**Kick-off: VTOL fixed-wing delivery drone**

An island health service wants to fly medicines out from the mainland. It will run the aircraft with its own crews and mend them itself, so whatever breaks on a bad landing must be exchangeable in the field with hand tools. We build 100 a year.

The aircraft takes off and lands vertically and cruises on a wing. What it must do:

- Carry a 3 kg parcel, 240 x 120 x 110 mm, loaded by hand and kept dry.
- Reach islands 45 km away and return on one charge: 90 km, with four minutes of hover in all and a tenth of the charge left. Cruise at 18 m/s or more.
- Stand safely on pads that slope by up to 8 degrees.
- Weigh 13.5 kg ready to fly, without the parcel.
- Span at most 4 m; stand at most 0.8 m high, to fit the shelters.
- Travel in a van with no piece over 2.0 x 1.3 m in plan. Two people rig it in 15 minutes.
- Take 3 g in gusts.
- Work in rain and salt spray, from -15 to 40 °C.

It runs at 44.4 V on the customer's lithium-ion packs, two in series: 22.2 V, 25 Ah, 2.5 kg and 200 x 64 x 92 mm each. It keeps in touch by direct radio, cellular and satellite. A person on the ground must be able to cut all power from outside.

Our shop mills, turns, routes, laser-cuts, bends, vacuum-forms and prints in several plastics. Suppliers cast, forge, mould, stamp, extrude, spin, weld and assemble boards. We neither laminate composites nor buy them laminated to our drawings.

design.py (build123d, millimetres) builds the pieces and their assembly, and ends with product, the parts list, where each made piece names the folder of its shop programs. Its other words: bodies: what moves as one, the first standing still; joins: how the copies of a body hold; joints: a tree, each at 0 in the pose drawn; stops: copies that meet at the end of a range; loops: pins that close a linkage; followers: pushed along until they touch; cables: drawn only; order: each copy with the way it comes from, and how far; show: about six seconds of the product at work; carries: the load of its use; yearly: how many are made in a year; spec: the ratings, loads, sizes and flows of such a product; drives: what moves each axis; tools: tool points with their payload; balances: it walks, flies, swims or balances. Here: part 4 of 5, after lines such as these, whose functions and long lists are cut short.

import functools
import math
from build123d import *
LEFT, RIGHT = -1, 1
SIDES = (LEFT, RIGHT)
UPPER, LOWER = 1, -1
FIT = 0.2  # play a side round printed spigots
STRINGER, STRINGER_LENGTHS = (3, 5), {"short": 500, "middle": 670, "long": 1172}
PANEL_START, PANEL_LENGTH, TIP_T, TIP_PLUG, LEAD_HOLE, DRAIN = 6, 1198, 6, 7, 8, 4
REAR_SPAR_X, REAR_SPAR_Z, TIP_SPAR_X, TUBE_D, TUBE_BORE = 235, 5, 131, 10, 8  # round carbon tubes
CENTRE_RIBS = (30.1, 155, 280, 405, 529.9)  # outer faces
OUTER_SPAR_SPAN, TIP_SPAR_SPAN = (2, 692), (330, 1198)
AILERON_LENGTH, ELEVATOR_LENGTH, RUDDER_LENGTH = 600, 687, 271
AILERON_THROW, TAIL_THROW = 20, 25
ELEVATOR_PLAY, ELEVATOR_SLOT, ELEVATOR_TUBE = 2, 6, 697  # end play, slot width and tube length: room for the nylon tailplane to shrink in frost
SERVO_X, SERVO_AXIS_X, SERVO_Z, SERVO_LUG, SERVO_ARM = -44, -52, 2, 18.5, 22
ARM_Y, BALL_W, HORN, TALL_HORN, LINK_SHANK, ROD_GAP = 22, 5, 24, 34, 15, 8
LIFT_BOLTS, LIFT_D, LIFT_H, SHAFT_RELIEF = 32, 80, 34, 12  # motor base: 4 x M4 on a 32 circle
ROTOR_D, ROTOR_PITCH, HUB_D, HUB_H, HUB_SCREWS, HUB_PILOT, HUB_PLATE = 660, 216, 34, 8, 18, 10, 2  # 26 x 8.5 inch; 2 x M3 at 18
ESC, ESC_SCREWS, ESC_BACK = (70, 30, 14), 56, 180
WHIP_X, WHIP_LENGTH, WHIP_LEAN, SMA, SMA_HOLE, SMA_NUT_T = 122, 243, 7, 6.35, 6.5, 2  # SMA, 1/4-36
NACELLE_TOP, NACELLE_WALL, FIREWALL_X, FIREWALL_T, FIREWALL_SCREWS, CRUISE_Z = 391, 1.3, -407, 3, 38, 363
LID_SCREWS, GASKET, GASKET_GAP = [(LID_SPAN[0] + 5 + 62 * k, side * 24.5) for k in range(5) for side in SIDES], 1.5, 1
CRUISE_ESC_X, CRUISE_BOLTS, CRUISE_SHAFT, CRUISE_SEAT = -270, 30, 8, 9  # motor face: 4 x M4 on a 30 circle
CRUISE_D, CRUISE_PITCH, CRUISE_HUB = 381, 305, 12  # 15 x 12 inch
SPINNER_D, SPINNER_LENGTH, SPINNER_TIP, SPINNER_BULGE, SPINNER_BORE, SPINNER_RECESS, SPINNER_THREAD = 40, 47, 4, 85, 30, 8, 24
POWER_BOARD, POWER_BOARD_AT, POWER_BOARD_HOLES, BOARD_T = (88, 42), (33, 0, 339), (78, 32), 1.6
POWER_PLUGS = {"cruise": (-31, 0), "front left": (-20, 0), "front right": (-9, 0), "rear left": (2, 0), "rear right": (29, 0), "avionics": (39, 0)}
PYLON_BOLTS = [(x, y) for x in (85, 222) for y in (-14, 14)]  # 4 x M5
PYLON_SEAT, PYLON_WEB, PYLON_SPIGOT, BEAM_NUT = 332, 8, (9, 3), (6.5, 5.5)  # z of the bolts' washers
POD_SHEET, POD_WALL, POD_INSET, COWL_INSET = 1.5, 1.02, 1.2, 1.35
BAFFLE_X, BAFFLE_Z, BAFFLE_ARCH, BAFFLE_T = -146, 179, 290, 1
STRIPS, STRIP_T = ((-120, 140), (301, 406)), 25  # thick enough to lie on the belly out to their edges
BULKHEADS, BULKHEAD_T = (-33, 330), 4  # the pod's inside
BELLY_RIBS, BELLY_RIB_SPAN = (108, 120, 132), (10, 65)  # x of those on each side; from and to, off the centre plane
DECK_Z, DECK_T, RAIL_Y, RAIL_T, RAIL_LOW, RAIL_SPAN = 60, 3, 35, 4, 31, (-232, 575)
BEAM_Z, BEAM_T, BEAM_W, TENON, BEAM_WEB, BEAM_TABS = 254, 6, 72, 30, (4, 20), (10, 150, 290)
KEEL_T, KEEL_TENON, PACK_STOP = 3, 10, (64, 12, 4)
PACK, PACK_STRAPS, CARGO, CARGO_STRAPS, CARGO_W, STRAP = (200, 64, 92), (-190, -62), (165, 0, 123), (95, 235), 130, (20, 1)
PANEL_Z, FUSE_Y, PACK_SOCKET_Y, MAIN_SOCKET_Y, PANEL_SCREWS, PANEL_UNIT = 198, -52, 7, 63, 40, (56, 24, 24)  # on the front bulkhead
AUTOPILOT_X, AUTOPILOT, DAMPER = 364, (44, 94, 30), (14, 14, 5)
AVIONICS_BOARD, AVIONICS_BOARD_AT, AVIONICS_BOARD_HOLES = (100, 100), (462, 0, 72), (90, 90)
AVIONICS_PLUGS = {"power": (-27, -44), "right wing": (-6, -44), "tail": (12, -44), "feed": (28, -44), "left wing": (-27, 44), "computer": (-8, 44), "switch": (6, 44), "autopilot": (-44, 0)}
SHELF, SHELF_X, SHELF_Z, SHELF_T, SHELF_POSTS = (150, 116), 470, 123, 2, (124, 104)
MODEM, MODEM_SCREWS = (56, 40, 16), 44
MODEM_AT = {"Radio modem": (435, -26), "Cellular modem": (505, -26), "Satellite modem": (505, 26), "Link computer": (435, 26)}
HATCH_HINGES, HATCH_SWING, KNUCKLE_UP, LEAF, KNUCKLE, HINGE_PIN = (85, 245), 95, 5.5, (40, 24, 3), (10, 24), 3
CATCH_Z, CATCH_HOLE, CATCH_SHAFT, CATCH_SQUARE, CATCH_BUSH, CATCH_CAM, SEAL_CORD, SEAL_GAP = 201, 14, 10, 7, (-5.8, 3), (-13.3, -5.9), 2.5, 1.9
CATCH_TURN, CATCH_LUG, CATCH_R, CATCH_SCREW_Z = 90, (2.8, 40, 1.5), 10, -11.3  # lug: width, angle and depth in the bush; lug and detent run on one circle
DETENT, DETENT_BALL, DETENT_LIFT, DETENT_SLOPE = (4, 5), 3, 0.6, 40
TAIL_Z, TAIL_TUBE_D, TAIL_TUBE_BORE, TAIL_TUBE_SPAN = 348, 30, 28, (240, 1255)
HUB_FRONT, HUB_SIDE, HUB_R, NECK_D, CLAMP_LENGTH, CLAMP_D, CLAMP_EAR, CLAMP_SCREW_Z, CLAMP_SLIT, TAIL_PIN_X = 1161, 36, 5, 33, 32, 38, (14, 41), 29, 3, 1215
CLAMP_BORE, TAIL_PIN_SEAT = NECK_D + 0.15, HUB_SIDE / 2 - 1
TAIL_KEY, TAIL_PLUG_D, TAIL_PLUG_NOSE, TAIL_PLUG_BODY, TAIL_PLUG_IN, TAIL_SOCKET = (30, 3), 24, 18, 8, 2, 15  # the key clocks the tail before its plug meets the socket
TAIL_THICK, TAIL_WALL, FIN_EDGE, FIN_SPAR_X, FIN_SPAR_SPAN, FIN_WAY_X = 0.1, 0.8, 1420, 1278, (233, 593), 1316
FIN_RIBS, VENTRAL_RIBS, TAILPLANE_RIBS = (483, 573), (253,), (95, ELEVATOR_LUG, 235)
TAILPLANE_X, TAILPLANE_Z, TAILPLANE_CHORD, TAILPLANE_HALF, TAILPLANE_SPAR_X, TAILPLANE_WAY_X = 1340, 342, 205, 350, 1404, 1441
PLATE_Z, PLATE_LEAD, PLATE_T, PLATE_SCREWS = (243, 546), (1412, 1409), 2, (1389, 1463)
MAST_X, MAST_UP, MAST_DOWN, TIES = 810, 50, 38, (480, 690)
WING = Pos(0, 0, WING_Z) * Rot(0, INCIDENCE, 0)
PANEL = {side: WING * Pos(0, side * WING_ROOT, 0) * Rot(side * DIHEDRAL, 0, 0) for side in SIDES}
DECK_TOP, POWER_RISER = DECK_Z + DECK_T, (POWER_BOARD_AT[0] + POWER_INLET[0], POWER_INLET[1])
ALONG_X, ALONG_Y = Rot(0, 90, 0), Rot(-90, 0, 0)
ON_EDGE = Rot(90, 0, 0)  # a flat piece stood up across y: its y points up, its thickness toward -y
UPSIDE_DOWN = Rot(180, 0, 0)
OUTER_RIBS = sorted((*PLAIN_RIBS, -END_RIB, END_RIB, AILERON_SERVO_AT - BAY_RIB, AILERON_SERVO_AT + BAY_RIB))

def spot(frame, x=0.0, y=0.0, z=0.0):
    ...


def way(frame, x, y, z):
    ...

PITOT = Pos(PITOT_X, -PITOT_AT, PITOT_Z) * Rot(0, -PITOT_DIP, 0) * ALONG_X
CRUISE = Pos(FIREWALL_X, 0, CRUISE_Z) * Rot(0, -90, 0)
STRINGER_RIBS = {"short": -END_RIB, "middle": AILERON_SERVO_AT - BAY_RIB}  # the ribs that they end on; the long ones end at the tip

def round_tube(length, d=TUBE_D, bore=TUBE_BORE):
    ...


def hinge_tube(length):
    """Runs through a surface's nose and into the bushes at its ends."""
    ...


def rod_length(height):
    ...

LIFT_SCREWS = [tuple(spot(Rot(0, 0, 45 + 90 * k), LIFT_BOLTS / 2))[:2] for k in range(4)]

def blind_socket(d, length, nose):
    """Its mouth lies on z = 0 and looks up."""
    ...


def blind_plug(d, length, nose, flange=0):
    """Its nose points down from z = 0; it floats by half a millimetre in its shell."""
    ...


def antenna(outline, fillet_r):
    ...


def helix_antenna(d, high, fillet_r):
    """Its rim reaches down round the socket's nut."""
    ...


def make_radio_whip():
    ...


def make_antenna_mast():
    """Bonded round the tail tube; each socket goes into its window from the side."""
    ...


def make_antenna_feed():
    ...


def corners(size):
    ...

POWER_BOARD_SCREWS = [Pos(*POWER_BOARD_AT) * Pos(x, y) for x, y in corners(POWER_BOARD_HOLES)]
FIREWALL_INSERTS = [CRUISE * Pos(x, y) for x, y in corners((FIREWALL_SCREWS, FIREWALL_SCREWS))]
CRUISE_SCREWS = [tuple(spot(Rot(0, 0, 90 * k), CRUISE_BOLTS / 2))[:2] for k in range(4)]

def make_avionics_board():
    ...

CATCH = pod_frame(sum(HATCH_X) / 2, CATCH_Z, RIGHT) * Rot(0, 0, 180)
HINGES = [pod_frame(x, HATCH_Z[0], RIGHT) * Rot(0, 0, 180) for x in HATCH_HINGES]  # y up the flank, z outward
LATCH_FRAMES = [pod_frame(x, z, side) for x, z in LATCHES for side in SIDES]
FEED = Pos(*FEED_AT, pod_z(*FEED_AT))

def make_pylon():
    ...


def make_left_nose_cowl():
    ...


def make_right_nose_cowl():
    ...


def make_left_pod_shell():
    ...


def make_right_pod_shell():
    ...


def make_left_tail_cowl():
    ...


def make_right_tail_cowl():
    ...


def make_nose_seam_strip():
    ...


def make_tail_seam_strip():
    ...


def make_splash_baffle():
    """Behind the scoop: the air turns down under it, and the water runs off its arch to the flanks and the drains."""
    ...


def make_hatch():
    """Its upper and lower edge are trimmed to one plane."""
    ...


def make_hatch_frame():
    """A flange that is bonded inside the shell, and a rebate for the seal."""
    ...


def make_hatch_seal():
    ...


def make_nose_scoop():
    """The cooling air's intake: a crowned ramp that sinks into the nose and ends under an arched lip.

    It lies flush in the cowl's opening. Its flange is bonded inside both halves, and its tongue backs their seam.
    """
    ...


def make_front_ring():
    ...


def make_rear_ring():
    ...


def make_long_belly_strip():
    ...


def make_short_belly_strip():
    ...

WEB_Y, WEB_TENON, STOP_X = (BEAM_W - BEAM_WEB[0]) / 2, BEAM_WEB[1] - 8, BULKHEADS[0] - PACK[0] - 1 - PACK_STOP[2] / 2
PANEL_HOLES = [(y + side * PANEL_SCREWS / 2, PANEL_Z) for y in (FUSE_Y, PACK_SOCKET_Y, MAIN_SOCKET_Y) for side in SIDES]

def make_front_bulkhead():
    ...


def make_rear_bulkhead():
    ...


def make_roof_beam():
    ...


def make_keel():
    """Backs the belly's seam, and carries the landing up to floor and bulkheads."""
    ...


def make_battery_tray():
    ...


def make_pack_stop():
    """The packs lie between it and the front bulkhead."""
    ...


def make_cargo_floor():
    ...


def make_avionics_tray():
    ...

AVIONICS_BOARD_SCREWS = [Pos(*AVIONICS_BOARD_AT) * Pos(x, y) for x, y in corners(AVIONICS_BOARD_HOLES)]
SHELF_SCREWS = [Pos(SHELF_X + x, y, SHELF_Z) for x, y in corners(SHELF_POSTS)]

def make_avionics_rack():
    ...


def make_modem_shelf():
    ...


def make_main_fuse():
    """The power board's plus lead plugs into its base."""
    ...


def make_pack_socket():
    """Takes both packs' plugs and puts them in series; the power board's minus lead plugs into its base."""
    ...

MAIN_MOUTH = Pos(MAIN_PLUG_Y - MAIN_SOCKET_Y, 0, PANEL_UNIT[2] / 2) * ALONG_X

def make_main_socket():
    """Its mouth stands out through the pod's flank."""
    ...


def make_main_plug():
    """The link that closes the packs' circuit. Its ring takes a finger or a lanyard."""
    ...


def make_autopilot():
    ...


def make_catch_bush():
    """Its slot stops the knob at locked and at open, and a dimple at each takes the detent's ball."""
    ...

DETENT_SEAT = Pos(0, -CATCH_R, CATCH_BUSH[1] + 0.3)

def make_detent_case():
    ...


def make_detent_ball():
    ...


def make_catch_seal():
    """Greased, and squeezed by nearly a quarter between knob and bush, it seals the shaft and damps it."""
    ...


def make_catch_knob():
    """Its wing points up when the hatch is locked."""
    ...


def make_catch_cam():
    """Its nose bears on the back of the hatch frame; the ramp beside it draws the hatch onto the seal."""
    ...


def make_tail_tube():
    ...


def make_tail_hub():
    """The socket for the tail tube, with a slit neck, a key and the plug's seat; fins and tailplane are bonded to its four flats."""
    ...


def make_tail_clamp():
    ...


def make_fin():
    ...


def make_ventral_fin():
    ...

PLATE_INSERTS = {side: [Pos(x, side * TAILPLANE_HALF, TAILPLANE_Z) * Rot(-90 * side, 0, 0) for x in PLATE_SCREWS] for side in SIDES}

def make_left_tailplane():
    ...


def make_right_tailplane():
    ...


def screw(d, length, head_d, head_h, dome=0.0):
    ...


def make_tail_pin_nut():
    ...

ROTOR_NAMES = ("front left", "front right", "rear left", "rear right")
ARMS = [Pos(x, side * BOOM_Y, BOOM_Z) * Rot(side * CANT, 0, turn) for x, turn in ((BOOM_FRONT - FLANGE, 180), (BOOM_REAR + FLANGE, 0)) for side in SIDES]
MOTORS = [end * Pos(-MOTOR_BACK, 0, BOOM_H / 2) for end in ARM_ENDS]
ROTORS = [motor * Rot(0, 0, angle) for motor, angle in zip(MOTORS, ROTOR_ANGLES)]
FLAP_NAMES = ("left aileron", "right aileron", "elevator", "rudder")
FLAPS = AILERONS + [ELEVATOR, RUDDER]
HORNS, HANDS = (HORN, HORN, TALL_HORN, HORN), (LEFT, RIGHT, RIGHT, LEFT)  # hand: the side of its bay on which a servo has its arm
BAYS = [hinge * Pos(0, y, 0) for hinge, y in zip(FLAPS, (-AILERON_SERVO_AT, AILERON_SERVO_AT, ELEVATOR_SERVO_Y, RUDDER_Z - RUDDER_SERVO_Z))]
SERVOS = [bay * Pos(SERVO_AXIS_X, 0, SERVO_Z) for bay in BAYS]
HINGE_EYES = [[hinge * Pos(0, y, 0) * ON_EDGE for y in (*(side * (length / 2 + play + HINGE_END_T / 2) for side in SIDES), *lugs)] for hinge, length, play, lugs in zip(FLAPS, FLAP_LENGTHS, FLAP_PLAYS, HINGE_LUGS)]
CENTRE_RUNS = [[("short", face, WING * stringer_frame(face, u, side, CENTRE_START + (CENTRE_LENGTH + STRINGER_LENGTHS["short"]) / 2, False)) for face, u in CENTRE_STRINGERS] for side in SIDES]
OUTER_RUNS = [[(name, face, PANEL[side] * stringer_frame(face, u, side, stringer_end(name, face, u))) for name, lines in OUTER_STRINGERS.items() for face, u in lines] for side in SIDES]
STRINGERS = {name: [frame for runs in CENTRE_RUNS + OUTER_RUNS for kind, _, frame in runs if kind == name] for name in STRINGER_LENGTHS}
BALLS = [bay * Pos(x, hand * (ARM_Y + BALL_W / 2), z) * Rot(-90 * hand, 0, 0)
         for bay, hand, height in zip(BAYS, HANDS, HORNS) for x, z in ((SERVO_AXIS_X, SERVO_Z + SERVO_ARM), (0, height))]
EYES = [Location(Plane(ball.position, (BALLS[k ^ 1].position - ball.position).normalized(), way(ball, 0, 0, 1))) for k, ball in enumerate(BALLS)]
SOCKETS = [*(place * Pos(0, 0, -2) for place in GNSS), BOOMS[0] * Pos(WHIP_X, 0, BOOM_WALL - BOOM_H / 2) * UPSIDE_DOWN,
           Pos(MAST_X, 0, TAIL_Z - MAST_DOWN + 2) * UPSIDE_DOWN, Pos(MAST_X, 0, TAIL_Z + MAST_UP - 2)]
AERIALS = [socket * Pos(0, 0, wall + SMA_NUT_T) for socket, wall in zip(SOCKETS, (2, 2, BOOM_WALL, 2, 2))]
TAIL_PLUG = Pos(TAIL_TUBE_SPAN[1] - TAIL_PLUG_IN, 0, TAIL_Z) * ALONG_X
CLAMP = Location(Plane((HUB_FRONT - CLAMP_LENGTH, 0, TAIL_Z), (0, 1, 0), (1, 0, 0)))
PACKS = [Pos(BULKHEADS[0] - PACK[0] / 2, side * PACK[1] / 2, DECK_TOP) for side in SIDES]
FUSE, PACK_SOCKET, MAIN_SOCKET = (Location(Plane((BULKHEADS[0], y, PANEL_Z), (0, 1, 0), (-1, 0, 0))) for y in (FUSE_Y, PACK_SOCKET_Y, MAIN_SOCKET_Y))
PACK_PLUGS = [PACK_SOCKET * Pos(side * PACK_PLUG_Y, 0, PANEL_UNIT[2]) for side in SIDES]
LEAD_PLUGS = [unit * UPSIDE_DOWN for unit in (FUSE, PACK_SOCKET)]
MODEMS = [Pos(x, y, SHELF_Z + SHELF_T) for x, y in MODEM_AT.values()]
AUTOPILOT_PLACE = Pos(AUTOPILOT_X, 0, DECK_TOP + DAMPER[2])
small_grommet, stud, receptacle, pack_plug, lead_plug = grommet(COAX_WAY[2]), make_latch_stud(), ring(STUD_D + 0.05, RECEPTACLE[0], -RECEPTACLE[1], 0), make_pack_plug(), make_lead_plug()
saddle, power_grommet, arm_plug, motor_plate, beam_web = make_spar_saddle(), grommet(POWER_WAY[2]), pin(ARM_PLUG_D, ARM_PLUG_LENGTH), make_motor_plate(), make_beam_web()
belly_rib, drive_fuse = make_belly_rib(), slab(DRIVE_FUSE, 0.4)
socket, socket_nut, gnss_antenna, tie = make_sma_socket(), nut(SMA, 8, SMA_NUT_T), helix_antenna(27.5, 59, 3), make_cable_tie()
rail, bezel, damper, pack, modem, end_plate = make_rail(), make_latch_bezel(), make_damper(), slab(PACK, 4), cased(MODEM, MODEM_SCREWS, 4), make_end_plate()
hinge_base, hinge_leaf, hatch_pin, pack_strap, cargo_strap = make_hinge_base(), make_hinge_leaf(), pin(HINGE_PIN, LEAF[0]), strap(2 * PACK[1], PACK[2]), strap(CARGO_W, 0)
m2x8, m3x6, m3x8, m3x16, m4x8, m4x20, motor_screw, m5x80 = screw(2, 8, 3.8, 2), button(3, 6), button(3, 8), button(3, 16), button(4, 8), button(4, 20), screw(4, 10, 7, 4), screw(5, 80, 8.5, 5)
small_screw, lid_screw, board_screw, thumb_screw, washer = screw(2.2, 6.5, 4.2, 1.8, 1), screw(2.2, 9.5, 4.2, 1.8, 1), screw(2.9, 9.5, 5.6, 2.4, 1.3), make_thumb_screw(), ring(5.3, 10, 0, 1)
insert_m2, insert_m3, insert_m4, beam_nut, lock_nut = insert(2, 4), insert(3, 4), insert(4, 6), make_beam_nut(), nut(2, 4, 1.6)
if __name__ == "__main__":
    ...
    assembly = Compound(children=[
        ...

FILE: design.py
        *[place * Pos(side * HUB_SCREWS / 2, 0, LIFT_H + HUB_H + HUB_PLATE) * m3x16 for place in ROTORS for side in SIDES],  # Propeller screw
        *[CRUISE * Pos(x, y, FIREWALL_T) * m4x8 for x, y in CRUISE_SCREWS],  # Cruise screw
        *[place * insert_m3 for place in FIREWALL_INSERTS + PLATE_INSERTS[LEFT] + PLATE_INSERTS[RIGHT]],  # Insert M3
        *[place * Pos(0, 0, FIREWALL_T) * m3x8 for place in FIREWALL_INSERTS],  # Plate screw

        *[place * Pos(0, 0, PLATE_T) * m3x8 for side in SIDES for place in PLATE_INSERTS[side]],  # Plate screw
        *[Pos(BULKHEADS[0] + BULKHEAD_T, y, z) * ALONG_X * m3x8 for y, z in PANEL_HOLES],  # Plate screw
        *[place * socket for place in SOCKETS],  # Antenna socket
        *[place * Pos(0, 0, -SMA_NUT_T) * socket_nut for place in AERIALS],  # Socket nut
        *[place * gnss_antenna for place in AERIALS[:2]],  # GNSS antenna
        AERIALS[2] * make_radio_whip(),  # Radio whip-1
        AERIALS[3] * antenna(((5.5, 0), (5.5, 14), (4, 22), (3.5, 125)), 2),  # Cellular whip-1
        AERIALS[4] * helix_antenna(18.5, 46, 6),  # Satellite antenna-1
        Pos(MAST_X, 0, TAIL_Z) * make_antenna_mast(),  # Antenna mast-1
        FEED * make_antenna_feed(),  # Antenna feed-1
        *[Pos(x, 0, TAIL_Z) * tie for x in TIES],  # Cable tie
        Pos(TAIL_TUBE_SPAN[0], 0, TAIL_Z) * ALONG_X * make_tail_tube(),  # Tail tube-1
        TAIL_PLUG * blind_socket(TAIL_TUBE_BORE - 0.1, TAIL_SOCKET, TAIL_PLUG_NOSE),  # Tail socket-1
        TAIL_PLUG * blind_plug(TAIL_PLUG_D, TAIL_PLUG_IN + TAIL_PLUG_BODY, TAIL_PLUG_NOSE, TAIL_PLUG_D + 2),  # Tail plug-1
        Location() * make_tail_hub(),  # Tail hub-1
        CLAMP * make_tail_clamp(),  # Tail clamp-1
        CLAMP * Pos(-CLAMP_EAR[0] / 2, CLAMP_SCREW_Z, CLAMP_LENGTH / 2) * Rot(0, -90, 0) * screw(4, 14, 7, 4),  # Clamp screw-1
        Pos(TAIL_PIN_X, TAIL_PIN_SEAT, TAIL_Z) * ALONG_Y * screw(3, 40, 5.5, 3),  # Tail pin-1
        Pos(TAIL_PIN_X, -HUB_SIDE / 2, TAIL_Z) * ON_EDGE * make_tail_pin_nut(),  # Tail pin nut-1
        Location() * make_fin(),  # Fin-1
        Location() * make_ventral_fin(),  # Ventral fin-1
        Pos(FIN_SPAR_X, 0, FIN_SPAR_SPAN[0]) * round_tube(FIN_SPAR_SPAN[1] - FIN_SPAR_SPAN[0]),  # Fin spar-1
        Location() * make_left_tailplane(),  # Left tailplane-1
        Location() * make_right_tailplane(),  # Right tailplane-1
        Pos(TAILPLANE_SPAR_X, -TAILPLANE_RIBS[-1] - 10, TAILPLANE_Z) * ALONG_Y * round_tube(2 * TAILPLANE_RIBS[-1] + 20),  # Tailplane spar-1
        *[Pos(0, side * TAILPLANE_HALF + (side == RIGHT) * PLATE_T, 0) * ON_EDGE * end_plate for side in SIDES],  # End plate
        Location() * make_pylon(),  # Pylon-1
        *[Pos(x, y, BEAM_Z) * beam_nut for x, y in PYLON_BOLTS],  # Beam nut
        *[Pos(x, y, PYLON_SEAT) * washer for x, y in PYLON_BOLTS],  # Pylon washer
        *[Pos(x, y, PYLON_SEAT + 1) * m5x80 for x, y in PYLON_BOLTS],  # Pylon bolt
        Location() * make_left_pod_shell(),  # Left pod shell-1
        Location() * make_right_pod_shell(),  # Right pod shell-1
        Location() * make_left_nose_cowl(),  # Left nose cowl-1
        Location() * make_right_nose_cowl(),  # Right nose cowl-1
        Location() * make_left_tail_cowl(),  # Left tail cowl-1
        Location() * make_right_tail_cowl(),  # Right tail cowl-1
        Location() * make_nose_scoop(),  # Nose scoop-1
        Location() * make_nose_seam_strip(),  # Nose seam strip-1
        Location() * make_tail_seam_strip(),  # Tail seam strip-1
        Location(Plane.YZ.offset(BAFFLE_X)) * make_splash_baffle(),  # Splash baffle-1
        Location() * make_front_ring(),  # Front ring-1
        Location() * make_rear_ring(),  # Rear ring-1
        *[place * bezel for place in LATCH_FRAMES],  # Latch bezel
        *[place * Pos(0, 0, -COWL_INSET - 0.3) * receptacle for place in LATCH_FRAMES],  # Latch receptacle
        *[place * Pos(0, 0, 2) * stud for place in LATCH_FRAMES],  # Latch stud
        Pos(STRIPS[0][0], 0, 0) * make_long_belly_strip(),  # Long belly strip-1
        Pos(STRIPS[1][0], 0, 0) * make_short_belly_strip(),  # Short belly strip-1
        Location(Plane.YZ.offset(BULKHEADS[0])) * make_front_bulkhead(),  # Front bulkhead-1
        Location(Plane.YZ.offset(BULKHEADS[1])) * make_rear_bulkhead(),  # Rear bulkhead-1
        *[Pos(0, side * RAIL_Y + RAIL_T / 2, 0) * ON_EDGE * rail for side in SIDES],  # Rail
        Pos(0, 0, BEAM_Z) * make_roof_beam(),  # Roof beam-1
        *[Pos(0, side * WEB_Y + BEAM_WEB[0] / 2, 0) * ON_EDGE * beam_web for side in SIDES],  # Beam web
        Pos(0, KEEL_T / 2, 0) * ON_EDGE * make_keel(),  # Keel-1
        *[Location(Plane.YZ.offset(x + (side == LEFT) * BULKHEAD_T)) * Rot(0, 90 - 90 * side, 0) * belly_rib for side in SIDES for x in BELLY_RIBS],  # Belly rib
        Pos(0, 0, DECK_Z) * make_battery_tray(),  # Battery tray-1
        Location(Plane.YZ.offset(STOP_X - PACK_STOP[2] / 2)) * Pos(0, DECK_TOP) * make_pack_stop(),  # Pack stop-1
        Pos(0, 0, DECK_Z) * make_cargo_floor(),  # Cargo floor-1
        Pos(0, 0, DECK_Z) * make_avionics_tray(),  # Avionics tray-1
        *[place * pack for place in PACKS],  # Battery pack
        *[Pos(x, 0, DECK_TOP) * pack_strap for x in PACK_STRAPS],  # Battery strap
        *[Pos(x, 0, DECK_TOP) * cargo_strap for x in CARGO_STRAPS],  # Cargo strap
        FUSE * make_main_fuse(),  # Main fuse-1
        PACK_SOCKET * make_pack_socket(),  # Pack socket-1
        *[place * pack_plug for place in PACK_PLUGS],  # Pack plug
        *[place * lead_plug for place in LEAD_PLUGS],  # Lead plug
        MAIN_SOCKET * make_main_socket(),  # Main socket-1
        MAIN_SOCKET * MAIN_MOUTH * make_main_plug(),  # Main plug-1
        *[AUTOPILOT_PLACE * Pos(x, y, -DAMPER[2]) * damper for x, y in corners((AUTOPILOT[0] - DAMPER[0], AUTOPILOT[1] - 2 * DAMPER[1]))],  # Damper
        AUTOPILOT_PLACE * make_autopilot(),  # Autopilot-1
        Location() * make_avionics_rack(),  # Avionics rack-1
        Pos(*AVIONICS_BOARD_AT) * make_avionics_board(),  # Avionics board-1
        Pos(SHELF_X, 0, SHELF_Z) * make_modem_shelf(),  # Modem shelf-1
        MODEMS[0] * modem,  # Radio modem-1
        MODEMS[1] * modem,  # Cellular modem-1
        MODEMS[2] * modem,  # Satellite modem-1
        MODEMS[3] * modem,  # Link computer-1
        *[place * Pos(side * MODEM_SCREWS / 2, 0, -SHELF_T) * UPSIDE_DOWN * m3x6 for place in MODEMS for side in SIDES],  # Case screw
        *[place * Pos(0, 0, BOARD_T) * board_screw for place in POWER_BOARD_SCREWS + AVIONICS_BOARD_SCREWS],  # Board screw
        *[place * Pos(0, 0, SHELF_T) * board_screw for place in SHELF_SCREWS],  # Board screw
        CATCH * Pos(0, 0, CATCH_SCREW_Z) * UPSIDE_DOWN * board_screw,  # Board screw-13
        Location() * make_hatch(),  # Hatch-1
        Location() * make_hatch_frame(),  # Hatch frame-1
        Location() * make_hatch_seal(),  # Hatch seal-1
        *[place * hinge_base for place in HINGES],  # Hinge base
        *[place * hinge_leaf for place in HINGES],  # Hinge leaf
        *[place * Pos(-LEAF[0] / 2, 0, KNUCKLE_UP) * ALONG_X * hatch_pin for place in HINGES],  # Hatch pin
        CATCH * make_catch_bush(),  # Catch bush-1
        CATCH * Pos(0, 0, CATCH_BUSH[1] + SEAL_GAP / 2) * make_catch_seal(),  # Catch seal-1
        CATCH * make_catch_knob(),  # Catch knob-1
        CATCH * make_catch_cam(),  # Catch cam-1
        CATCH * DETENT_SEAT * make_detent_case(),  # Detent case-1
        CATCH * Pos(0, -CATCH_R, CATCH_BUSH[1] - DETENT_LIFT + DETENT_BALL / 2) * make_detent_ball(),  # Detent ball-1
    ])


# ---------------------------------------------------------------- the product
X, Y, Z = Vector(1, 0, 0), Vector(0, 1, 0), Vector(0, 0, 1)
WHITE, BLACK = "#ecebe6 paint", "#18181a plastic"
ASA, PC, PA12, PLYWOOD, ALUMINIUM, BOX = "ASA", "PC", "PA12", "plywood", "aluminium 6061-T6", "aluminium 6063-T6"
MADE = {
    (PC, WHITE): ["Left nose cap", "Right nose cap", "Centre nose cap"],
    ("spruce", "spruce"): ["Short stringer", "Middle stringer", "Long stringer", "Edge strip"],
    (ASA, "#ecebe6 plastic"): ["Left pod shell", "Right pod shell", "Left nose cowl", "Right nose cowl", "Left tail cowl", "Right tail cowl", "Hatch", "Aileron", "Elevator", "Rudder"],
    ("ABS", WHITE): ["Servo cover", "Spine lid"],
    ("ABS", BLACK): ["Splash baffle"],
    (PA12, WHITE): ["Spine", "Nacelle", "Pylon", "Left root rib", "Right root rib", "Left tip", "Right tip", "Antenna foot", "Pitot mount", "Hinge end", "Hinge lug", "Servo bay", "Boom nose", "Boom tail",
                    "Tail hub", "Fin", "Ventral fin", "Left tailplane", "Right tailplane", "Nose scoop", "Latch bezel", "Hinge base", "Hinge leaf", "Catch bush"],
    (PA12, BLACK): ["Coupler A", "Coupler B", "Coupler C", "Coupler D", "Horn", "Tall horn", "Antenna mast", "Front ring", "Rear ring", "Avionics rack", "Catch knob", "Catch cam", "Spar saddle", "Hatch frame"],
    (PLYWOOD, "maple"): ["Centre rib", "Rib A", "Rib B", "Rib C", "Rib D", "Rib E", "Rib F", "Rib G", "Aileron web", "Front bulkhead", "Rear bulkhead", "Rail", "Roof beam", "Battery tray", "Cargo floor", "Avionics tray", "Modem shelf",
                         "Beam web", "Keel", "Belly rib", "Pack stop", "Nose seam strip", "Tail seam strip"],
    (PLYWOOD, WHITE): ["Left upper skin", "Right upper skin", "Left lower skin", "Right lower skin", "Left centre skin", "Right centre skin", "Lower centre skin", "End plate"],
    (BOX, WHITE): ["Boom middle", "Front left arm", "Front right arm", "Rear left arm", "Rear right arm"],
    (ALUMINIUM, "#1c1c1e anodised"): ["Firewall", "Hub plate", "Tail clamp", "Motor plate", "Wing dowel"],
    (ALUMINIUM, "aluminium"): ["Spinner"],
    ("aluminium 7075-T6", "aluminium"): ["Wing joiner"],
    ("aluminium 5052-H32", "#1c1c1e anodised"): ["Nacelle tray"],
    ("foam", "black foam"): ["Long belly strip", "Short belly strip"],
    ("foam", "dark grey foam"): ["Damper", "Lid gasket"],
    ("FR4", "green"): ["Power board", "Avionics board"],
}
# Screws that go into metal threads have a locking patch.
STANDARD = {"Wing bolt": "ISO7380 M4x20", "Hatch pin": f"ISO2338 {HINGE_PIN}x{LEAF[0]}", "Pushrod": f"ROD M2x{rod_length(HORN)}", "Long pushrod": f"ROD M2x{rod_length(TALL_HORN)}",
            "Link screw": "ISO4762 M2x8", "Lock nut": "ISO4032 M2", "Horn insert": "INSERT M2x4", "Insert M3": "INSERT M3x4", "Insert M4": "INSERT M4x6", "Lid screw": "TAPPING 2.2x9.5", "Small screw": "TAPPING 2.2x6.5",
            "Board screw": "TAPPING 2.9x9.5", "Lock screw": "ISO7380 M4x8", "Case screw": "ISO7380 M3x6", "Plate screw": "ISO7380 M3x8", "Motor screw": "ISO4762 M4x10", "Propeller screw": "ISO7380 M3x16",
            "Cruise screw": "ISO7380 M4x8", "Clamp screw": "ISO4762 M4x14", "Tail pin": "ISO4762 M3x40", "Tail pin nut": "ISO10511 M3", "Pylon bolt": "ISO4762 M5x80", "Pylon washer": "ISO7089 M5", "Catch seal": f"ORING {CATCH_SHAFT}x{SEAL_CORD}"}


def bought(name, grams, material="ABS", finish=BLACK, **more):
    return {"bought": name, "grams": grams, "material": material, "finish": finish, **more}


def thread(d, start, end, male=False, pitch=None):
    return {"male": male, "d": d, "pitch": pitch or {2: 0.4, 3: 0.5, 4: 0.7, 5: 0.8, 8: 1.25, SMA: 0.706}[d], "from": list(start), "to": list(end)}


def base_holes(apart):
    return [thread(3, (side * apart / 2, 0, 0), (side * apart / 2, 0, 7)) for side in SIDES]


def carbon(name, grams):
    return bought(name, grams, "carbon fibre", "#202022 plastic")


def spar_tube(length):
    return carbon(f"roll-wrapped carbon tube {TUBE_D} x {TUBE_BORE}, {length} long", round(0.043 * length))


LIFT_MOTOR = "brushless outrunner motor 80 mm, 150 rpm/V, 44 V 1400 W, 28 A continuous, two shielded ball bearings"
CRUISE_MOTOR = "brushless outrunner motor 42 mm, 210 rpm/V, 44 V 1200 W, two shielded ball bearings"
WING_SERVO = "waterproof digital wing servo 30 x 10 x 35, 7.4 V, metal gears, 1.2 N m"
MAIN_PLUG = "anti-spark loop plug with pull ring and its sealed panel socket, 2 poles, 60 V 200 A"
PACK_PLUGS_NAME = "keyed battery plugs and their twin panel socket, 60 V 200 A, with balance and thermistor pins"
MOTOR_PLUG = "sealed motor connector, 3 poles 60 A, right-angle plug and panel socket"
COWL_LATCH = "quarter-turn fastener: captive spring-ejected stud with folding bail, and its receptacle"
PLUNGER = "stainless ball plunger 4 x 5, plain body, 6 to 12 N"
DARK_METAL, SMA_NUT = "#1c1c1e paint", [thread(SMA, (0, 0, 0), (0, 0, 9))]
pieces = {name: {"folder": name.lower().replace(" ", "_"), "material": material, "finish": finish} for (material, finish), names in MADE.items() for name in names}
pieces |= {name: {"bought": size} for name, size in STANDARD.items()}
pieces |= {
    "Lift stator": bought(LIFT_MOTOR, 183, "aluminium", DARK_METAL, threads=[thread(4, (x, y, 0), (x, y, 7.5)) for x, y in LIFT_SCREWS]),
    "Lift bell": bought(LIFT_MOTOR, 97, "aluminium", DARK_METAL, threads=[thread(3, (side * HUB_SCREWS / 2, 0, LIFT_H), (side * HUB_SCREWS / 2, 0, LIFT_H - 7.5)) for side in SIDES]),
    "Cruise stator": bought(CRUISE_MOTOR, 150, "aluminium", DARK_METAL, threads=[thread(4, (x, y, 0), (x, y, -7)) for x, y in CRUISE_SCREWS]),
    "Cruise bell": bought(CRUISE_MOTOR, 110, "aluminium", DARK_METAL, threads=[thread(8, (0, 0, CRUISE_SEAT + CRUISE_HUB), (0, 0, 42), male=True)]),
    "Clockwise propeller": carbon("carbon propeller 26 x 8.5, clockwise", 58),
    "Anticlockwise propeller": carbon("carbon propeller 26 x 8.5, anticlockwise", 58),
    "Cruise propeller": carbon("carbon propeller 15 x 12", 33),
    "Speed controller": bought("brushless speed controller 44 V 60 A, potted, aluminium case", 58, "aluminium", DARK_METAL, threads=base_holes(ESC_SCREWS)),
    "Servo case": bought(WING_SERVO, 22, "aluminium", DARK_METAL),
    "Servo arm": bought(WING_SERVO, 3, "aluminium", DARK_METAL, threads=[thread(2, (0, ARM_Y, SERVO_ARM), (0, ARM_Y - 3.5, SERVO_ARM))]),
    "Link ball": bought("ball link M2", 0.4, "brass", "brass"),
    "Link eye": bought("ball link M2", 0.4, "PA6", threads=[thread(2, (LINK_SHANK, 0, 0), (5, 0, 0))]),
    "Centre spar": carbon("roll-wrapped square carbon tube 22 x 22 x 2, 1140 long", 275),
    "Outer spar": carbon("roll-wrapped square carbon tube 20 x 20 x 1, 690 long", 79),
    "Rear spar": spar_tube(1140),
    "Tip spar": spar_tube(TIP_SPAR_SPAN[1] - TIP_SPAR_SPAN[0]),
    "Fin spar": spar_tube(360),
    "Tailplane spar": spar_tube(490),
    "Aileron spar": spar_tube(hinge_tube(AILERON_LENGTH)),
    "Elevator spar": spar_tube(ELEVATOR_TUBE),
    "Rudder spar": spar_tube(hinge_tube(RUDDER_LENGTH)),
    "Tail tube": carbon("roll-wrapped carbon tube 30 x 28, 1015 long", 142),
    "Thumb screw": bought("steel thumb screw M4 x 8 with knurled nylon head and locking patch", 3, "steel", threads=[thread(4, (0, 0, 0), (0, 0, -8), male=True)]),
    "Tip lamp": bought("LED position lamp 5 V 1 W, smoked lens", 6, PC, "#3a3238 plastic"),
    "Pitot probe": carbon("pitot-static probe 10 x 370 with airspeed sensor, 5 V", 26),
    "Hinge bush": bought("nylon plain bearing 10 x 12 x 4", 0.2, "PA6", "#d8c878 plastic"),
    "Beam nut": bought("pronged T-nut M5 x 6, zinc-plated", 2.5, "steel", "zinc steel", threads=[thread(5, (0, 0, BEAM_NUT[1]), (0, 0, -1.2))]),
    "Latch stud": bought(COWL_LATCH, 3.5, "stainless steel", "stainless steel"),
    "Latch receptacle": bought(COWL_LATCH, 1.5, "stainless steel", "stainless steel"),
    "Detent case": bought(PLUNGER, 0.2, "stainless steel", "stainless steel"),
    "Detent ball": bought(PLUNGER, 0.1, "stainless steel", "stainless steel"),
    "Hatch seal": bought("self-adhesive closed-cell EPDM foam sealing tape 6 x 4, extra soft (ASTM D1056 2A0), 860 long", 3, "foam", "dark grey foam"),
    "Arm plug": bought("keyed round connector, 2 power poles 60 A and 2 signal poles, plug and socket", 12, "PA6"),
    "Motor socket": bought(MOTOR_PLUG, 4, "PA6"),
    "Motor plug": bought(MOTOR_PLUG, 4, "PA6"),
    "Wing socket": bought("blind-mate round socket, 12 poles", 6, "PA6"),
    "Wing plug": bought("blind-mate round plug with floating insert, 12 poles", 3, "PA6"),
    "Tail socket": bought("blind-mate round socket, 6 poles", 5, "PA6"),
    "Tail plug": bought("blind-mate round plug with floating insert, 6 poles", 4, "PA6"),
    "Antenna socket": bought("SMA bulkhead socket", 3, "brass", "brass", threads=[thread(SMA, (0, 0, 0), (0, 0, 9), male=True)]),
    "Socket nut": bought("SMA panel nut 1/4-36", 0.4, "brass", "brass", threads=[thread(SMA, (0, 0, 0), (0, 0, SMA_NUT_T))]),
    "GNSS antenna": bought("helical GNSS antenna 27.5 x 59, SMA", 24, threads=SMA_NUT),
    "Radio whip": bought("900 MHz whip antenna, SMA", 22, threads=SMA_NUT),
    "Cellular whip": bought("LTE whip antenna, SMA", 10, threads=SMA_NUT),
    "Satellite antenna": bought("helical Iridium antenna 18.5 x 46, SMA", 11, threads=SMA_NUT),
    "Antenna feed": bought("right-angle twin coaxial bulkhead connector", 8),
    "Grommet": bought("rubber grommet for a 10 hole in 0.8 sheet", 0.4, "rubber EPDM", "black rubber"),
    "Power grommet": bought("rubber grommet for an 18 hole in 0.8 sheet", 0.8, "rubber EPDM", "black rubber"),
    "Cable tie": bought("cable tie 3.6 x 200", 1, "PA6", flexible=True),
    "Arming switch": bought("sealed rocker switch 9 x 20, 5 V", 5),
    "Battery pack": bought("lithium-ion battery pack 6S 22.2 V 25 Ah 8 C with protection and thermistor", 2500, "PVC", "#2b3f66 plastic"),
    "Battery strap": bought("hook-and-loop strap 20 x 500", 8, "fabric", "black fabric", flexible=True),
    "Cargo strap": bought("hook-and-loop strap 20 x 560", 9, "fabric", "black fabric", flexible=True),
    "Main fuse": bought("power module: fuse 58 V 175 A, Hall current sensor, and ahead of the fuse a fused 3 A tap and a 5.3 V regulator", 48, threads=base_holes(PANEL_SCREWS)),
    "Drive fuse": bought("board-mounted fuse 60 V 40 A", 0.4, finish="#ecebe6 plastic"),
    "Pack socket": bought(PACK_PLUGS_NAME, 26, "PA6", "#e0a818 plastic", threads=base_holes(PANEL_SCREWS)),
    "Pack plug": bought(PACK_PLUGS_NAME, 13, "PA6", "#e0a818 plastic"),
    "Lead plug": bought("insulated bullet plug 8 mm, 200 A", 6, "PA6"),
    "Main socket": bought(MAIN_PLUG, 24, "PA6", threads=base_holes(PANEL_SCREWS)),
    "Main plug": bought(MAIN_PLUG, 16, "PA6", "#c0281e plastic"),
    "Autopilot": bought("autopilot with gyros, barometer, compass and twin GNSS receiver, two supply inputs, 5 V 4 W", 85, "aluminium", DARK_METAL),
    "Radio modem": bought("radio modem 900 MHz, 5 V 4 W", 30, "aluminium", "aluminium", threads=base_holes(MODEM_SCREWS)),
    "Cellular modem": bought("LTE modem, 5 V 3 W", 30, "aluminium", "aluminium", threads=base_holes(MODEM_SCREWS)),
    "Satellite modem": bought("Iridium modem, 5 V 2 W", 36, "aluminium", "aluminium", threads=base_holes(MODEM_SCREWS)),
    "Link computer": bought("companion computer, 5 V 3 W", 35, "aluminium", DARK_METAL, threads=base_holes(MODEM_SCREWS)),
}
pieces["Spinner"]["threads"] = [thread(8, (0, 0, SPINNER_RECESS), (0, 0, SPINNER_THREAD))]


def one(*names):
    return [f"{name}-1" for name in names]


def some(name, *numbers):
    return [f"{name}-{n}" for n in numbers]


def batch(name, count, k, first=1):
    """The k-th set of so many copies."""
    return some(name, *range(first + count * k, first + count * (k + 1)))


def joined(how, copy, *others):
    return [[copy, other, how] for other in others]


def put(copies, side=None, travel=40, **more):
    step = {"put": [copies] if isinstance(copies, str) else copies, **more}
    return step if side is None else step | {"from": [round(v, 5) for v in side], "travel": travel}


def group(name, steps, side=None, travel=40, **more):
    return [{"group": name, "steps": steps}, put(f"@{name}", side, travel, **more)]


def out_of(frame):
    return way(frame, 0, 0, 1)


FLAP_COPIES, HORN_COPIES = ("Aileron-1", "Aileron-2", "Elevator-1", "Rudder-1"), ("Horn-1", "Horn-2", "Tall horn-1", "Horn-3")
ROD_COPIES = ("Pushrod-1", "Pushrod-2", "Long pushrod-1", "Pushrod-3")
TAILPLANES, BUSH_COPIES = one("Left tailplane", "Right tailplane"), (some("Hinge bush", 1, 2, 3), some("Hinge bush", 4, 5, 6), some("Hinge bush", 7, 8, 9, 10), some("Hinge bush", 11, 12))
FLAP_SPARS = ("Aileron spar-1", "Aileron spar-2", "Elevator spar-1", "Rudder spar-1")
# With these hands each rotor's drag and its canted thrust yaw the aircraft the same way.
PROPELLERS = ("Anticlockwise propeller-1", "Clockwise propeller-1", "Clockwise propeller-2", "Anticlockwise propeller-2")
ARM_COPIES, END_COPIES = one(*(f"{where.capitalize()} arm" for where in ROTOR_NAMES)), some("Boom nose", 1, 2) + some("Boom tail", 1, 2)
COUPLERS, ARM_LOCKS = one(*(f"Coupler {letter}" for letter in "ABCD")), some("Thumb screw", 1, 2) + some("Lock screw", 1, 2)
bodies, joins, joints, loops, drives = {"airframe": []}, [], [], [], []


def hinge(name, on, frame, axis, **more):
    joints.append({"name": name, "type": "hinge", "on": on, "moves": name, "at": list(frame.position), "axis": list(way(frame, *axis)), **more})


for k, name in enumerate(f"{where} rotor" for where in ROTOR_NAMES):
    bodies[name] = [f"Lift bell-{k + 1}", PROPELLERS[k], f"Hub plate-{k + 1}", *batch("Propeller screw", 2, k)]
    hinge(name, "airframe", MOTORS[k], (0, 0, 1))
    drives.append({"joint": name, "by": [f"Lift stator-{k + 1}", f"Lift bell-{k + 1}"], "rated": 1.7, "peak": 2.8, "speed": 25200})
    joins += joined("glue", COUPLERS[k], f"Boom middle-{k % 2 + 1}", f"Arm plug-{k + 1}") + joined("press", COUPLERS[k], *batch("Insert M4", 2, k))
    joins += joined("glue", END_COPIES[k], f"Motor plate-{k + 1}") + joined("glue", ARM_COPIES[k], f"Motor socket-{k + 1}")
bodies["cruise propeller"] = one("Cruise bell", "Cruise propeller", "Spinner")
hinge("cruise propeller", "airframe", CRUISE, (0, 0, 1))
drives.append({"joint": "cruise propeller", "by": one("Cruise stator", "Cruise bell"), "rated": 0.8, "peak": 1.5, "speed": 42000})

for k, name in enumerate(FLAP_NAMES):
    throw, (near, far) = AILERON_THROW if k < 2 else TAIL_THROW, (2 * k + 1, 2 * k + 2)
    bodies[name] = [FLAP_COPIES[k], FLAP_SPARS[k], HORN_COPIES[k], f"Horn insert-{k + 1}", f"Link ball-{far}", f"Link screw-{far}"]
    bodies[f"{name} servo"] = [f"Servo arm-{k + 1}", f"Link ball-{near}", f"Link screw-{near}"]
    bodies[f"{name} rod"] = [ROD_COPIES[k], *some("Link eye", near, far), *some("Lock nut", near, far)]
    hinge(name, "airframe", FLAPS[k], (0, 1, 0), range=[-throw, throw])
    hinge(f"{name} servo", "airframe", SERVOS[k], (0, 1, 0))
    hinge(f"{name} rod", f"{name} servo", BALLS[2 * k], (0, 0, 1))
    loops.append({"between": [f"{name} rod", name], "at": list(BALLS[2 * k + 1].position), "axis": list(way(FLAPS[k], 0, 1, 0))})
    lever = HORNS[k] / SERVO_ARM
    drives.append({"joint": name, "by": [f"Servo case-{k + 1}", f"Servo arm-{k + 1}"], "rated": round(0.6 * lever, 2), "peak": round(1.2 * lever, 2), "speed": round(400 / lever)})
    joins += joined("glue", FLAP_COPIES[k], FLAP_SPARS[k], HORN_COPIES[k]) + joined("press", HORN_COPIES[k], f"Horn insert-{k + 1}")

bodies["hatch"] = one("Hatch", "Catch bush", "Catch seal") + some("Hinge leaf", 1, 2)
bodies["catch"] = one("Catch knob", "Catch cam", "Detent case") + ["Board screw-13"]
bodies["detent"] = one("Detent ball")
hinge("hatch", "airframe", HINGES[0] * Pos(0, 0, KNUCKLE_UP), (1, 0, 0), range=[0, HATCH_SWING], after={"catch": CATCH_TURN}, holds_by="hand")
hinge("catch", "hatch", CATCH, (0, 0, 1), range=[0, CATCH_TURN], holds_by=one("Detent ball", "Catch bush"))
joints.append({"name": "detent", "type": "slide", "on": "catch", "moves": "detent", "at": list((CATCH * DETENT_SEAT).position), "axis": list(out_of(CATCH)), "range": [0, DETENT_LIFT + FIT]})


def servo_steps(k):
    up, sideways = out_of(BAYS[k]), way(BAYS[k], 0, HANDS[k], 0)
    name, ends = FLAP_NAMES[k], (2 * k + 1, 2 * k + 2)
    return [put([f"Servo case-{k + 1}", f"Servo arm-{k + 1}"], up), put(batch("Small screw", 2, k), up),
            put(f"Servo cover-{k + 1}", up), put(batch("Small screw", 2, k, 9), up),
            *group(f"{name} horn", [put(HORN_COPIES[k]), put(f"Horn insert-{k + 1}", sideways, 10)], up),
            *group(f"{name} link", [put(ROD_COPIES[k]), *(put(copies, way(EYES[n - 1], -1, 0, 0), 15) for n in ends for copies in (f"Lock nut-{n}", [f"Link eye-{n}", f"Link ball-{n}"]))], sideways, 15),
            put(some("Link screw", *ends), sideways, 12)]


def aileron_steps(k):
    """The tube is pushed through the nose and its bushes, and the hinges go into the wing with it."""
    along, aft, bushes = way(FLAPS[k], 0, 1, 0), way(FLAPS[k], 1, 0, 0), BUSH_COPIES[k]
    plates, ribs = [*batch("Hinge end", 2, k), f"Hinge lug-{k + 1}"], some("Rib C", k + 1) + some("Rib G", k + 1)
    for plate, bush, rib in zip(plates, bushes, [*ribs[::SIDES[k]], f"Rib E-{k + 1}"]):
        joins.extend(joined("glue", plate, bush, rib, f"Aileron web-{k + 1}"))
    eye = lambda n, side: group(f"{FLAP_NAMES[k]} hinge {n + 1}", [put(plates[n]), put(bushes[n], along, 10)], side, 20)
    steps = [put(FLAP_COPIES[k]), *eye(2, -aft), put(FLAP_SPARS[k], along, AILERON_LENGTH + 20), *eye(0, -along), *eye(1, along)]
    return group(f"hinged {FLAP_NAMES[k]}", steps, aft, 120) + servo_steps(k)


def stringer_steps(runs, skins, ribs):
    """Each stringer drops into the ribs' notches, and is bonded to them and to its skin."""
    steps = []
    for name, face, frame in runs:
        copy = f"{name.capitalize()} stringer-{[id(place) for place in STRINGERS[name]].index(id(frame)) + 1}"
        joins.extend(joined("glue", copy, skins[face == UPPER], *ribs[name]))
        steps.append(put(copy, way(frame, 0, 1, 0), 15))
    return steps


def panel_steps(k):
    side, hand = SIDES[k], ("Left", "Right")[k]
    out, up, inward = way(PANEL[side], 0, side, 0), out_of(PANEL[side]), Y * -side
    ribs, skins = [f"Rib {letter}-{k + 1}" for letter in "ABCDEFG"], one(f"{hand} lower skin", f"{hand} upper skin")
    root, tip, spar, tip_spar, web = f"{hand} root rib-1", f"{hand} tip-1", f"Outer spar-{k + 1}", f"Tip spar-{k + 1}", f"Aileron web-{k + 1}"
    cap, edge, bay_copy = f"{hand} nose cap-1", f"Edge strip-{k + 3}", f"Servo bay-{k + 1}"
    for skin_copy in skins:
        joins.extend(joined("glue", skin_copy, *ribs, root, tip, web, cap, edge))
    joins.extend(joined("glue", spar, root, *ribs[:4], f"Wing joiner-{k + 1}") + joined("glue", tip_spar, tip, *ribs[1:]) + joined("glue", web, *ribs[2:]) + joined("glue", bay_copy, web, *ribs[3:5])
                 + joined("glue", root, f"Wing dowel-{k + 1}", f"Wing plug-{k + 1}") + joined("glue", tip, f"Tip lamp-{k + 1}"))
    passed = {name: [rib for rib, y in zip(ribs, OUTER_RIBS) if y < STRINGER_RIBS.get(name, PANEL_LENGTH)] for name in STRINGER_LENGTHS}
    steps = [put(spar), put(ribs[:4], out, 700), put(tip_spar, out, 900), put(ribs[4:], out, 520), put(root, -out), put(tip, out), put(web, out_of(FLAPS[k])), put(bay_copy, out_of(FLAPS[k])),
             *stringer_steps(OUTER_RUNS[k], skins, passed), put(skins[0], -up), put(edge, up), put(skins[1], up), put(cap, way(PANEL[side], -1, 0, 0)),
             put(f"Wing joiner-{k + 1}", -out, 220), put([f"Wing dowel-{k + 1}", f"Wing plug-{k + 1}"], inward, 60), put(f"Tip lamp-{k + 1}", out), *aileron_steps(k)]
    if side == LEFT:
        steps += [put("Pitot mount-1", -up), put("Pitot probe-1", -out_of(PANEL[LEFT] * PITOT))]
    return group(f"{hand.lower()} panel", steps, -inward, 230) + [put(f"Wing bolt-{k + 1}", out_of(WING))]

def centre_steps(k):
    side = SIDES[k]
    out, up = Y * side, out_of(WING)
    ribs, skins, boom = batch("Centre rib", len(CENTRE_RIBS), k), [f"Lower centre skin-{k + 1}", f"{('Left', 'Right')[k]} centre skin-1"], f"Boom middle-{k + 1}"
    for copy in (*skins, "Centre spar-1", "Rear spar-1"):
        joins.extend(joined("glue", copy, *ribs))
    for copy in skins:
        joins.extend(joined("glue", copy, f"Centre nose cap-{k + 1}", f"Edge strip-{k + 1}"))
    joins.extend(joined("glue", skins[1], f"Antenna foot-{k + 1}") + joined("glue", boom, "Centre spar-1", "Rear spar-1", ribs[-1], f"Wing socket-{k + 1}") + joined("glue", "Spine-1", ribs[0])
                 + joined("glue", f"Spar saddle-{k + 1}", boom, "Centre spar-1"))
    whip = [put("Antenna socket-3", path=[[0, 0, 10], [-170, 0, 0]]), put("Socket nut-3", -Z), put("Radio whip-1", -Z), put("Grommet-1", Y, 10)] if side == LEFT else []
    return [put(ribs, out, 560), *stringer_steps(CENTRE_RUNS[k], skins, {"short": ribs}),
            put(skins[0], -up), put(f"Edge strip-{k + 1}", up), put(skins[1], up), put(f"Centre nose cap-{k + 1}", way(WING, -1, 0, 0)),
            *group(f"antenna {k + 1}", [put(f"Antenna foot-{k + 1}"), put(f"Antenna socket-{k + 1}", -Z), put(f"Socket nut-{k + 1}", Z), put(f"GNSS antenna-{k + 1}", Z)], Z),
            *group(f"boom {k + 1}", [put(boom), *whip, put(f"Spar saddle-{k + 1}", -X, 170), put(f"Power grommet-{k + 1}", -out, 10), put(f"Wing socket-{k + 1}", out, 50)], out, 60)]


def arm_steps(k):
    along, up, inserts = way(ARMS[k], 1, 0, 0), out_of(ARMS[k]), batch("Insert M4", 2, k)
    built = [put(ARM_COPIES[k]), put(f"Speed controller-{k + 1}", along, 230), put(batch("Case screw", 2, k), -up), put(f"Motor socket-{k + 1}", path=[list(up * -4), list(along * 120)]),
             *group(f"arm end {k + 1}", [put(END_COPIES[k]), put(f"Motor plate-{k + 1}", up, 10)], along, 70),
             put([f"Lift stator-{k + 1}", f"Lift bell-{k + 1}"], up), put(batch("Motor screw", 4, k), -up, 60), put(f"Motor plug-{k + 1}", up)]
    return [*group(f"coupler {k + 1}", [put(COUPLERS[k]), put(inserts[0], up, 15), put(inserts[1], -up, 15), put(f"Arm plug-{k + 1}", along)], along, 60),
            *group(f"{ROTOR_NAMES[k]} arm", built, along, 70), put(ARM_LOCKS[k], up), put(f"Lock screw-{k + 3}", -up)]


def cowl_steps(k):
    end, out = ("nose", "tail")[k], (-X, X)[k]
    halves, strip_copy = one(f"Left {end} cowl", f"Right {end} cowl"), f"{end.capitalize()} seam strip-1"
    steps = [put(halves[0]), put("Nose scoop-1", Y, 90) if k == 0 else put("Antenna feed-1", Z), put(strip_copy, Y), put(halves[1], Y, 90)]
    steps += [put("Splash baffle-1", X, 90)] * (k == 0)
    studs = []
    for n, half in zip((2 * k, 2 * k + 1), halves):
        steps.append(put(f"Latch bezel-{n + 1}", out_of(LATCH_FRAMES[n])))
        studs.append(put(f"Latch stud-{n + 1}", out_of(LATCH_FRAMES[n])))
        joins.extend(joined("glue", half, f"Latch bezel-{n + 1}", strip_copy, *one("Nose scoop", "Splash baffle") * (k == 0)))
    joins.extend(joined("glue", *halves))
    return group(f"{end} cowl", steps, out, 260) + studs


def ring_steps(k):
    name = ("Front ring-1", "Rear ring-1")[k]
    joins.extend(joined("glue", name, *batch("Latch receptacle", 2, k)))
    return group(name[:-2].lower(), [put(name), *(put(f"Latch receptacle-{n + 1}", out_of(LATCH_FRAMES[n]), 15) for n in (2 * k, 2 * k + 1))], (-X, X)[k], 240)


RAILS, FRAMES, SHELLS = some("Rail", 1, 2), one("Front bulkhead", "Rear bulkhead", "Front ring", "Rear ring"), one("Left pod shell", "Right pod shell")
WEBS, MODEM_COPIES, CATCH_OUT = some("Beam web", 1, 2), one(*MODEM_AT), out_of(CATCH)
hatch_steps = [
    put(SHELLS[1]), put("Hatch frame-1", -Y), put("Hatch seal-1", Y), put("Hatch-1", Y), put(some("Hinge base", 1, 2), out_of(HINGES[0])), put(some("Hinge leaf", 1, 2), out_of(HINGES[0])), put(some("Hatch pin", 1, 2), X, 45),
    put("Catch bush-1", CATCH_OUT), put("Catch seal-1", CATCH_OUT), *group("knob", [put("Catch knob-1"), put(one("Detent case", "Detent ball"), -CATCH_OUT, 20)], CATCH_OUT),
    put("Catch cam-1", -CATCH_OUT), put("Board screw-13", -CATCH_OUT)]
pod_steps = [
    put("Front bulkhead-1"), put(one("Main fuse", "Pack socket", "Main socket"), -X), put(some("Plate screw", *range(9, 15)), X), put(RAILS, X, 220), put("Keel-1", X),
    *group("roof", [put("Roof beam-1"), put(some("Beam nut", 1, 2, 3, 4), -Z), put(WEBS, -Z)], X), put("Rear bulkhead-1", X, 260),
    *ring_steps(0), *ring_steps(1), put("Cargo floor-1", Y, 180), put("Battery tray-1", -X, 220), put("Pack stop-1", Z), put("Avionics tray-1", X, 260), put(some("Cargo strap", 1, 2), in_place="tied"), put(some("Belly rib", *range(1, 7)), -Z),
    put(some("Damper", 1, 2, 3, 4), Z), put("Autopilot-1", path=[[0, 0, 5], [260, 0, 0]]), put("Avionics rack-1", Z), put("Avionics board-1", Z, 70), put(batch("Board screw", 4, 1), Z),
    *group("modems", [put("Modem shelf-1"), put(MODEM_COPIES, Z), put(some("Case screw", *range(11, 19)), -Z)], Z), put(batch("Board screw", 4, 2), Z),
    put(SHELLS[0], -Y, 130), *group("right shell", hatch_steps, Y, 130), put("Pylon-1", Z, 70), put(one("Long belly strip", "Short belly strip"), -Z)]
fin_steps = [put("Fin-1"), put("Hinge bush-11", -Z, 290), put("Rudder-1", X, 80), put("Rudder spar-1", -Z, 290), put("Hinge bush-12", -Z, 10), put("Servo bay-4", out_of(BAYS[3])), *servo_steps(3)]
tail_steps = [
    put("Tail hub-1"), put("Tail plug-1", -X, 140), put("Fin spar-1", Z, 150), put("Tailplane spar-1", Y, 280), *group("fin and rudder", fin_steps, Z, 240), put("Ventral fin-1", -Z, 110),
    *(step for k, side in enumerate(SIDES) for step in (put(TAILPLANES[k], Y * side, 240), put(batch("Insert M3", 2, k, 5), Y * side), put(f"Hinge bush-{k + 9}", Y * side, 180), put(f"Hinge bush-{k + 7}", Y * side))),
    put("Servo bay-3", out_of(BAYS[2])), put("Elevator-1", X, 80), put("Elevator spar-1", Y, ELEVATOR_LENGTH + 20), *servo_steps(2),
    *(step for k, side in enumerate(SIDES) for step in (put(f"End plate-{k + 1}", Y * side), put(batch("Plate screw", 2, k, 5), Y * side))), put("Tail clamp-1", -X)]
order = [
    put("Spine-1"), *group("fused board", [put("Power board-1"), put(some("Drive fuse", 1, 2, 3, 4, 5), Z, 10)], Z, 70), put(batch("Board screw", 4, 0), Z, 70),
    put(one("Centre spar", "Rear spar"), Y, 620), *centre_steps(0), *centre_steps(1), put("Arming switch-1", -Y),
    *group("nacelle", [put("Nacelle-1"), put("Grommet-2", X, 30), put(some("Insert M3", 1, 2, 3, 4), -X)], -X),
    *group("cruise drive", [put(one("Cruise stator", "Cruise bell")), put("Firewall-1", -X, 50), put(some("Cruise screw", 1, 2, 3, 4), -X)], -X, 60), put(some("Plate screw", 1, 2, 3, 4), -X),
    *group("cruise controller", [put("Nacelle tray-1"), put("Speed controller-5", Z), put(batch("Case screw", 2, 4), -Z)], -Z), put(some("Small screw", *range(17, 23)), -Z),
    *(step for k in range(4) for step in arm_steps(k)),
    put("Tail tube-1", X, 110), put("Tail socket-1", X),
    *group("mast", [put("Antenna mast-1"), put("Antenna socket-4", path=[[0, 0, 9.5], [-20, 0, 0]]), put("Antenna socket-5", path=[[0, 0, -9.5], [-20, 0, 0]]),
                    put("Socket nut-4", -Z), put("Socket nut-5", Z), put("Satellite antenna-1", Z)], X, 480),
    put(some("Cable tie", 1, 2), in_place="tied"),
    *group("tail", tail_steps, X, 140), put("Clamp screw-1", -Y), put("Tail pin-1", Y, 50), put("Tail pin nut-1", -Y),
    *group("pod", pod_steps, -Z, 60),
    put(some("Pylon washer", 1, 2, 3, 4), Z, 80), put(some("Pylon bolt", 1, 2, 3, 4), Z, 160),
    *(put(f"Lead plug-{k + 1}", path=[[30, 0, 0], [0, aside, -60], [-330, 0, 0]]) for k, aside in enumerate((0, 40))),
    put("Lid gasket-1", Z), put("Spine lid-1", Z), put(some("Lid screw", *range(1, len(LID_SCREWS) + 1)), Z), *panel_steps(0), *panel_steps(1),
    *(put(f"Battery pack-{n}", path=[[0, 0, PACK_STOP[1] + 2], [-230, 0, 0]]) for n in (1, 2)), put(some("Battery strap", 1, 2), in_place="tied"), put(some("Pack plug", 1, 2), -X, 100), *cowl_steps(0), *cowl_steps(1),
    put("Cellular whip-1", -Z),
    *(step for k in range(4) for step in (put(PROPELLERS[k], out_of(MOTORS[k])), put(f"Hub plate-{k + 1}", out_of(MOTORS[k])), put(batch("Propeller screw", 2, k), out_of(MOTORS[k])))),
    put("Cruise propeller-1", -X), put("Spinner-1", -X), put("Main plug-1", Y)]

joins += joined("glue", "Spine-1", *one("Centre spar", "Rear spar", "Nacelle", "Tail tube")) + joined("glue", "Spine-1", "Arming switch-1") + joined("press", "Roof beam-1", *some("Beam nut", 1, 2, 3, 4))
joins += joined("press", "Nacelle-1", *some("Insert M3", 1, 2, 3, 4)) + joined("press", "Left tailplane-1", *some("Insert M3", 5, 6)) + joined("press", "Right tailplane-1", *some("Insert M3", 7, 8))
joins += joined("glue", "Pitot mount-1", *one("Left lower skin", "Pitot probe")) + joined("glue", "Tail tube-1", *one("Antenna mast", "Tail socket")) + joined("tie", "Tail tube-1", *some("Cable tie", 1, 2))
joins += joined("glue", "Tail hub-1", *one("Fin", "Ventral fin", "Left tailplane", "Right tailplane", "Fin spar", "Tailplane spar", "Tail plug")) + joined("clamp", "Tail clamp-1", "Tail hub-1")
joins += joined("glue", "Fin spar-1", *one("Fin", "Ventral fin")) + joined("glue", "Tailplane spar-1", *TAILPLANES)
joins += joined("glue", "Fin-1", "Servo bay-4", *BUSH_COPIES[3]) + joined("glue", TAILPLANES[0], *BUSH_COPIES[2][::2]) + joined("glue", TAILPLANES[1], "Servo bay-3", *BUSH_COPIES[2][1::2])
joins += joined("press", "Main fuse-1", "Lead plug-1") + joined("press", "Pack socket-1", "Lead plug-2") + joined("press", "Main socket-1", "Main plug-1")
joins += joined("glue", "Catch knob-1", "Detent case-1") + joined("glue", "Hatch frame-1", "Hatch seal-1")
joins += [join for copy in RAILS + SHELLS for join in joined("glue", copy, *FRAMES)] + joined("glue", *SHELLS) + joined("glue", "Roof beam-1", *FRAMES[:2], *WEBS)
joins += [join for copy in FRAMES[:2] for join in joined("glue", copy, "Keel-1", *WEBS)] + joined("glue", "Keel-1", "Cargo floor-1", *SHELLS) + joined("glue", "Battery tray-1", "Pack stop-1")
joins += [join for copy in RAILS for join in joined("glue", copy, *one("Battery tray", "Cargo floor", "Avionics tray"))]
joins += [join for k in range(2) for copy in batch("Belly rib", 3, k) for join in joined("glue", copy, "Cargo floor-1", RAILS[k], SHELLS[k])]
joins += joined("glue", "Power board-1", *some("Drive fuse", 1, 2, 3, 4, 5))
joins += [join for copy in SHELLS for join in joined("glue", copy, *one("Pylon", "Long belly strip", "Short belly strip"))]
joins += joined("glue", SHELLS[1], "Hatch frame-1", "Main socket-1", *some("Hinge base", 1, 2)) + joined("glue", "Hatch-1", "Catch bush-1", *some("Hinge leaf", 1, 2)) + [[f"Hinge base-{n}", f"Hatch pin-{n}", "glue"] for n in (1, 2)]
joins += joined("glue", "Left tail cowl-1", "Antenna feed-1")
joins += joined("glue", "Avionics tray-1", "Avionics rack-1", *some("Damper", 1, 2, 3, 4)) + joined("glue", "Autopilot-1", *some("Damper", 1, 2, 3, 4))
joins += [join for n in (1, 2) for join in joined("tie", f"Battery strap-{n}", "Battery tray-1", *some("Battery pack", 1, 2)) + joined("tie", f"Cargo strap-{n}", "Cargo floor-1")]

# Supply rails, and what each feeds
#   44.4 V, 58 A in hover, 165 A with all five drives at their peak: two packs -> pack plugs -> pack socket, in series -> main plug (the stop: it is pulled from outside, and cuts
#     everything) -> main fuse, 175 A -> lead plugs -> 8 AWG pair, soldered to the power board on the bench -> five 40 A fuses, each with its XT60 plug -> twin 14 AWG in PTFE with a signal pair
#     -> arm plugs -> speed controllers (60 A; 14 A a motor in hover, 33 A peak) -> three phases -> motor plugs -> four lift motors; likewise the cruise motor (12 A, 29 A peak)
#   44.4 V, 1.9 A, fed twice through diodes: the power module's 3 A tap, ahead of the main fuse -> avionics board; and the power board's 3 A fuse -> 8-pole lead, which also
#     carries the five throttle signals and the packs' voltage -> avionics board. With the main fuse blown the aircraft glides under control
#   7.4 V, two rails of 5 A (3.6 A peak each), a resettable fuse for each servo: left aileron and elevator; right aileron and rudder -> looms -> blind-mate plugs -> servos
#   5.3 V, 3 A: the power module's own regulator -> autopilot, with the current sensor's signal; the packs' thermistors -> pack socket -> autopilot
#   5 V, 5 A (3.6 A drawn), a resettable fuse for each branch: avionics board -> the autopilot's second input; link computer -> USB -> three modems; each wing loom -> tip lamp,
#     pitot sensor; and through 1k the arming switch (the autopilot's motor cut)
#   Coaxial leads: autopilot -> two GNSS antennas; radio modem -> whip under the left boom; cellular and satellite modems -> antenna feed -> mast
cables = []


def cable(d, colour, *corners):
    """A lead along straight runs, its corners rounded to 3.3 diameters."""
    corners = [Vector(p) for p in corners]
    runs = [(b - a).normalized() for a, b in zip(corners, corners[1:])]
    through = [(corners[0], runs[0])]
    for corner, before, after in zip(corners[1:], runs, runs[1:]):
        back = max(3.3 * d * math.tan(math.radians(before.get_angle(after)) / 2), d)
        through += [(corner - before * back, before), (corner + after * back, after)]
    through.append((corners[-1], runs[-1]))
    cables.append({"d": d, "finish": f"{colour} rubber", "through": [["airframe", [round(v, 2) for v in p], [round(v, 4) for v in along]] for p, along in through]})


def on_power_board(name, up=BOARD_T):
    return spot(Pos(*POWER_BOARD_AT), *POWER_PLUGS[name], up)


def from_avionics_board(name, z):
    foot = spot(Pos(*AVIONICS_BOARD_AT), *AVIONICS_PLUGS[name], BOARD_T)
    return foot, (foot.X, foot.Y, z)
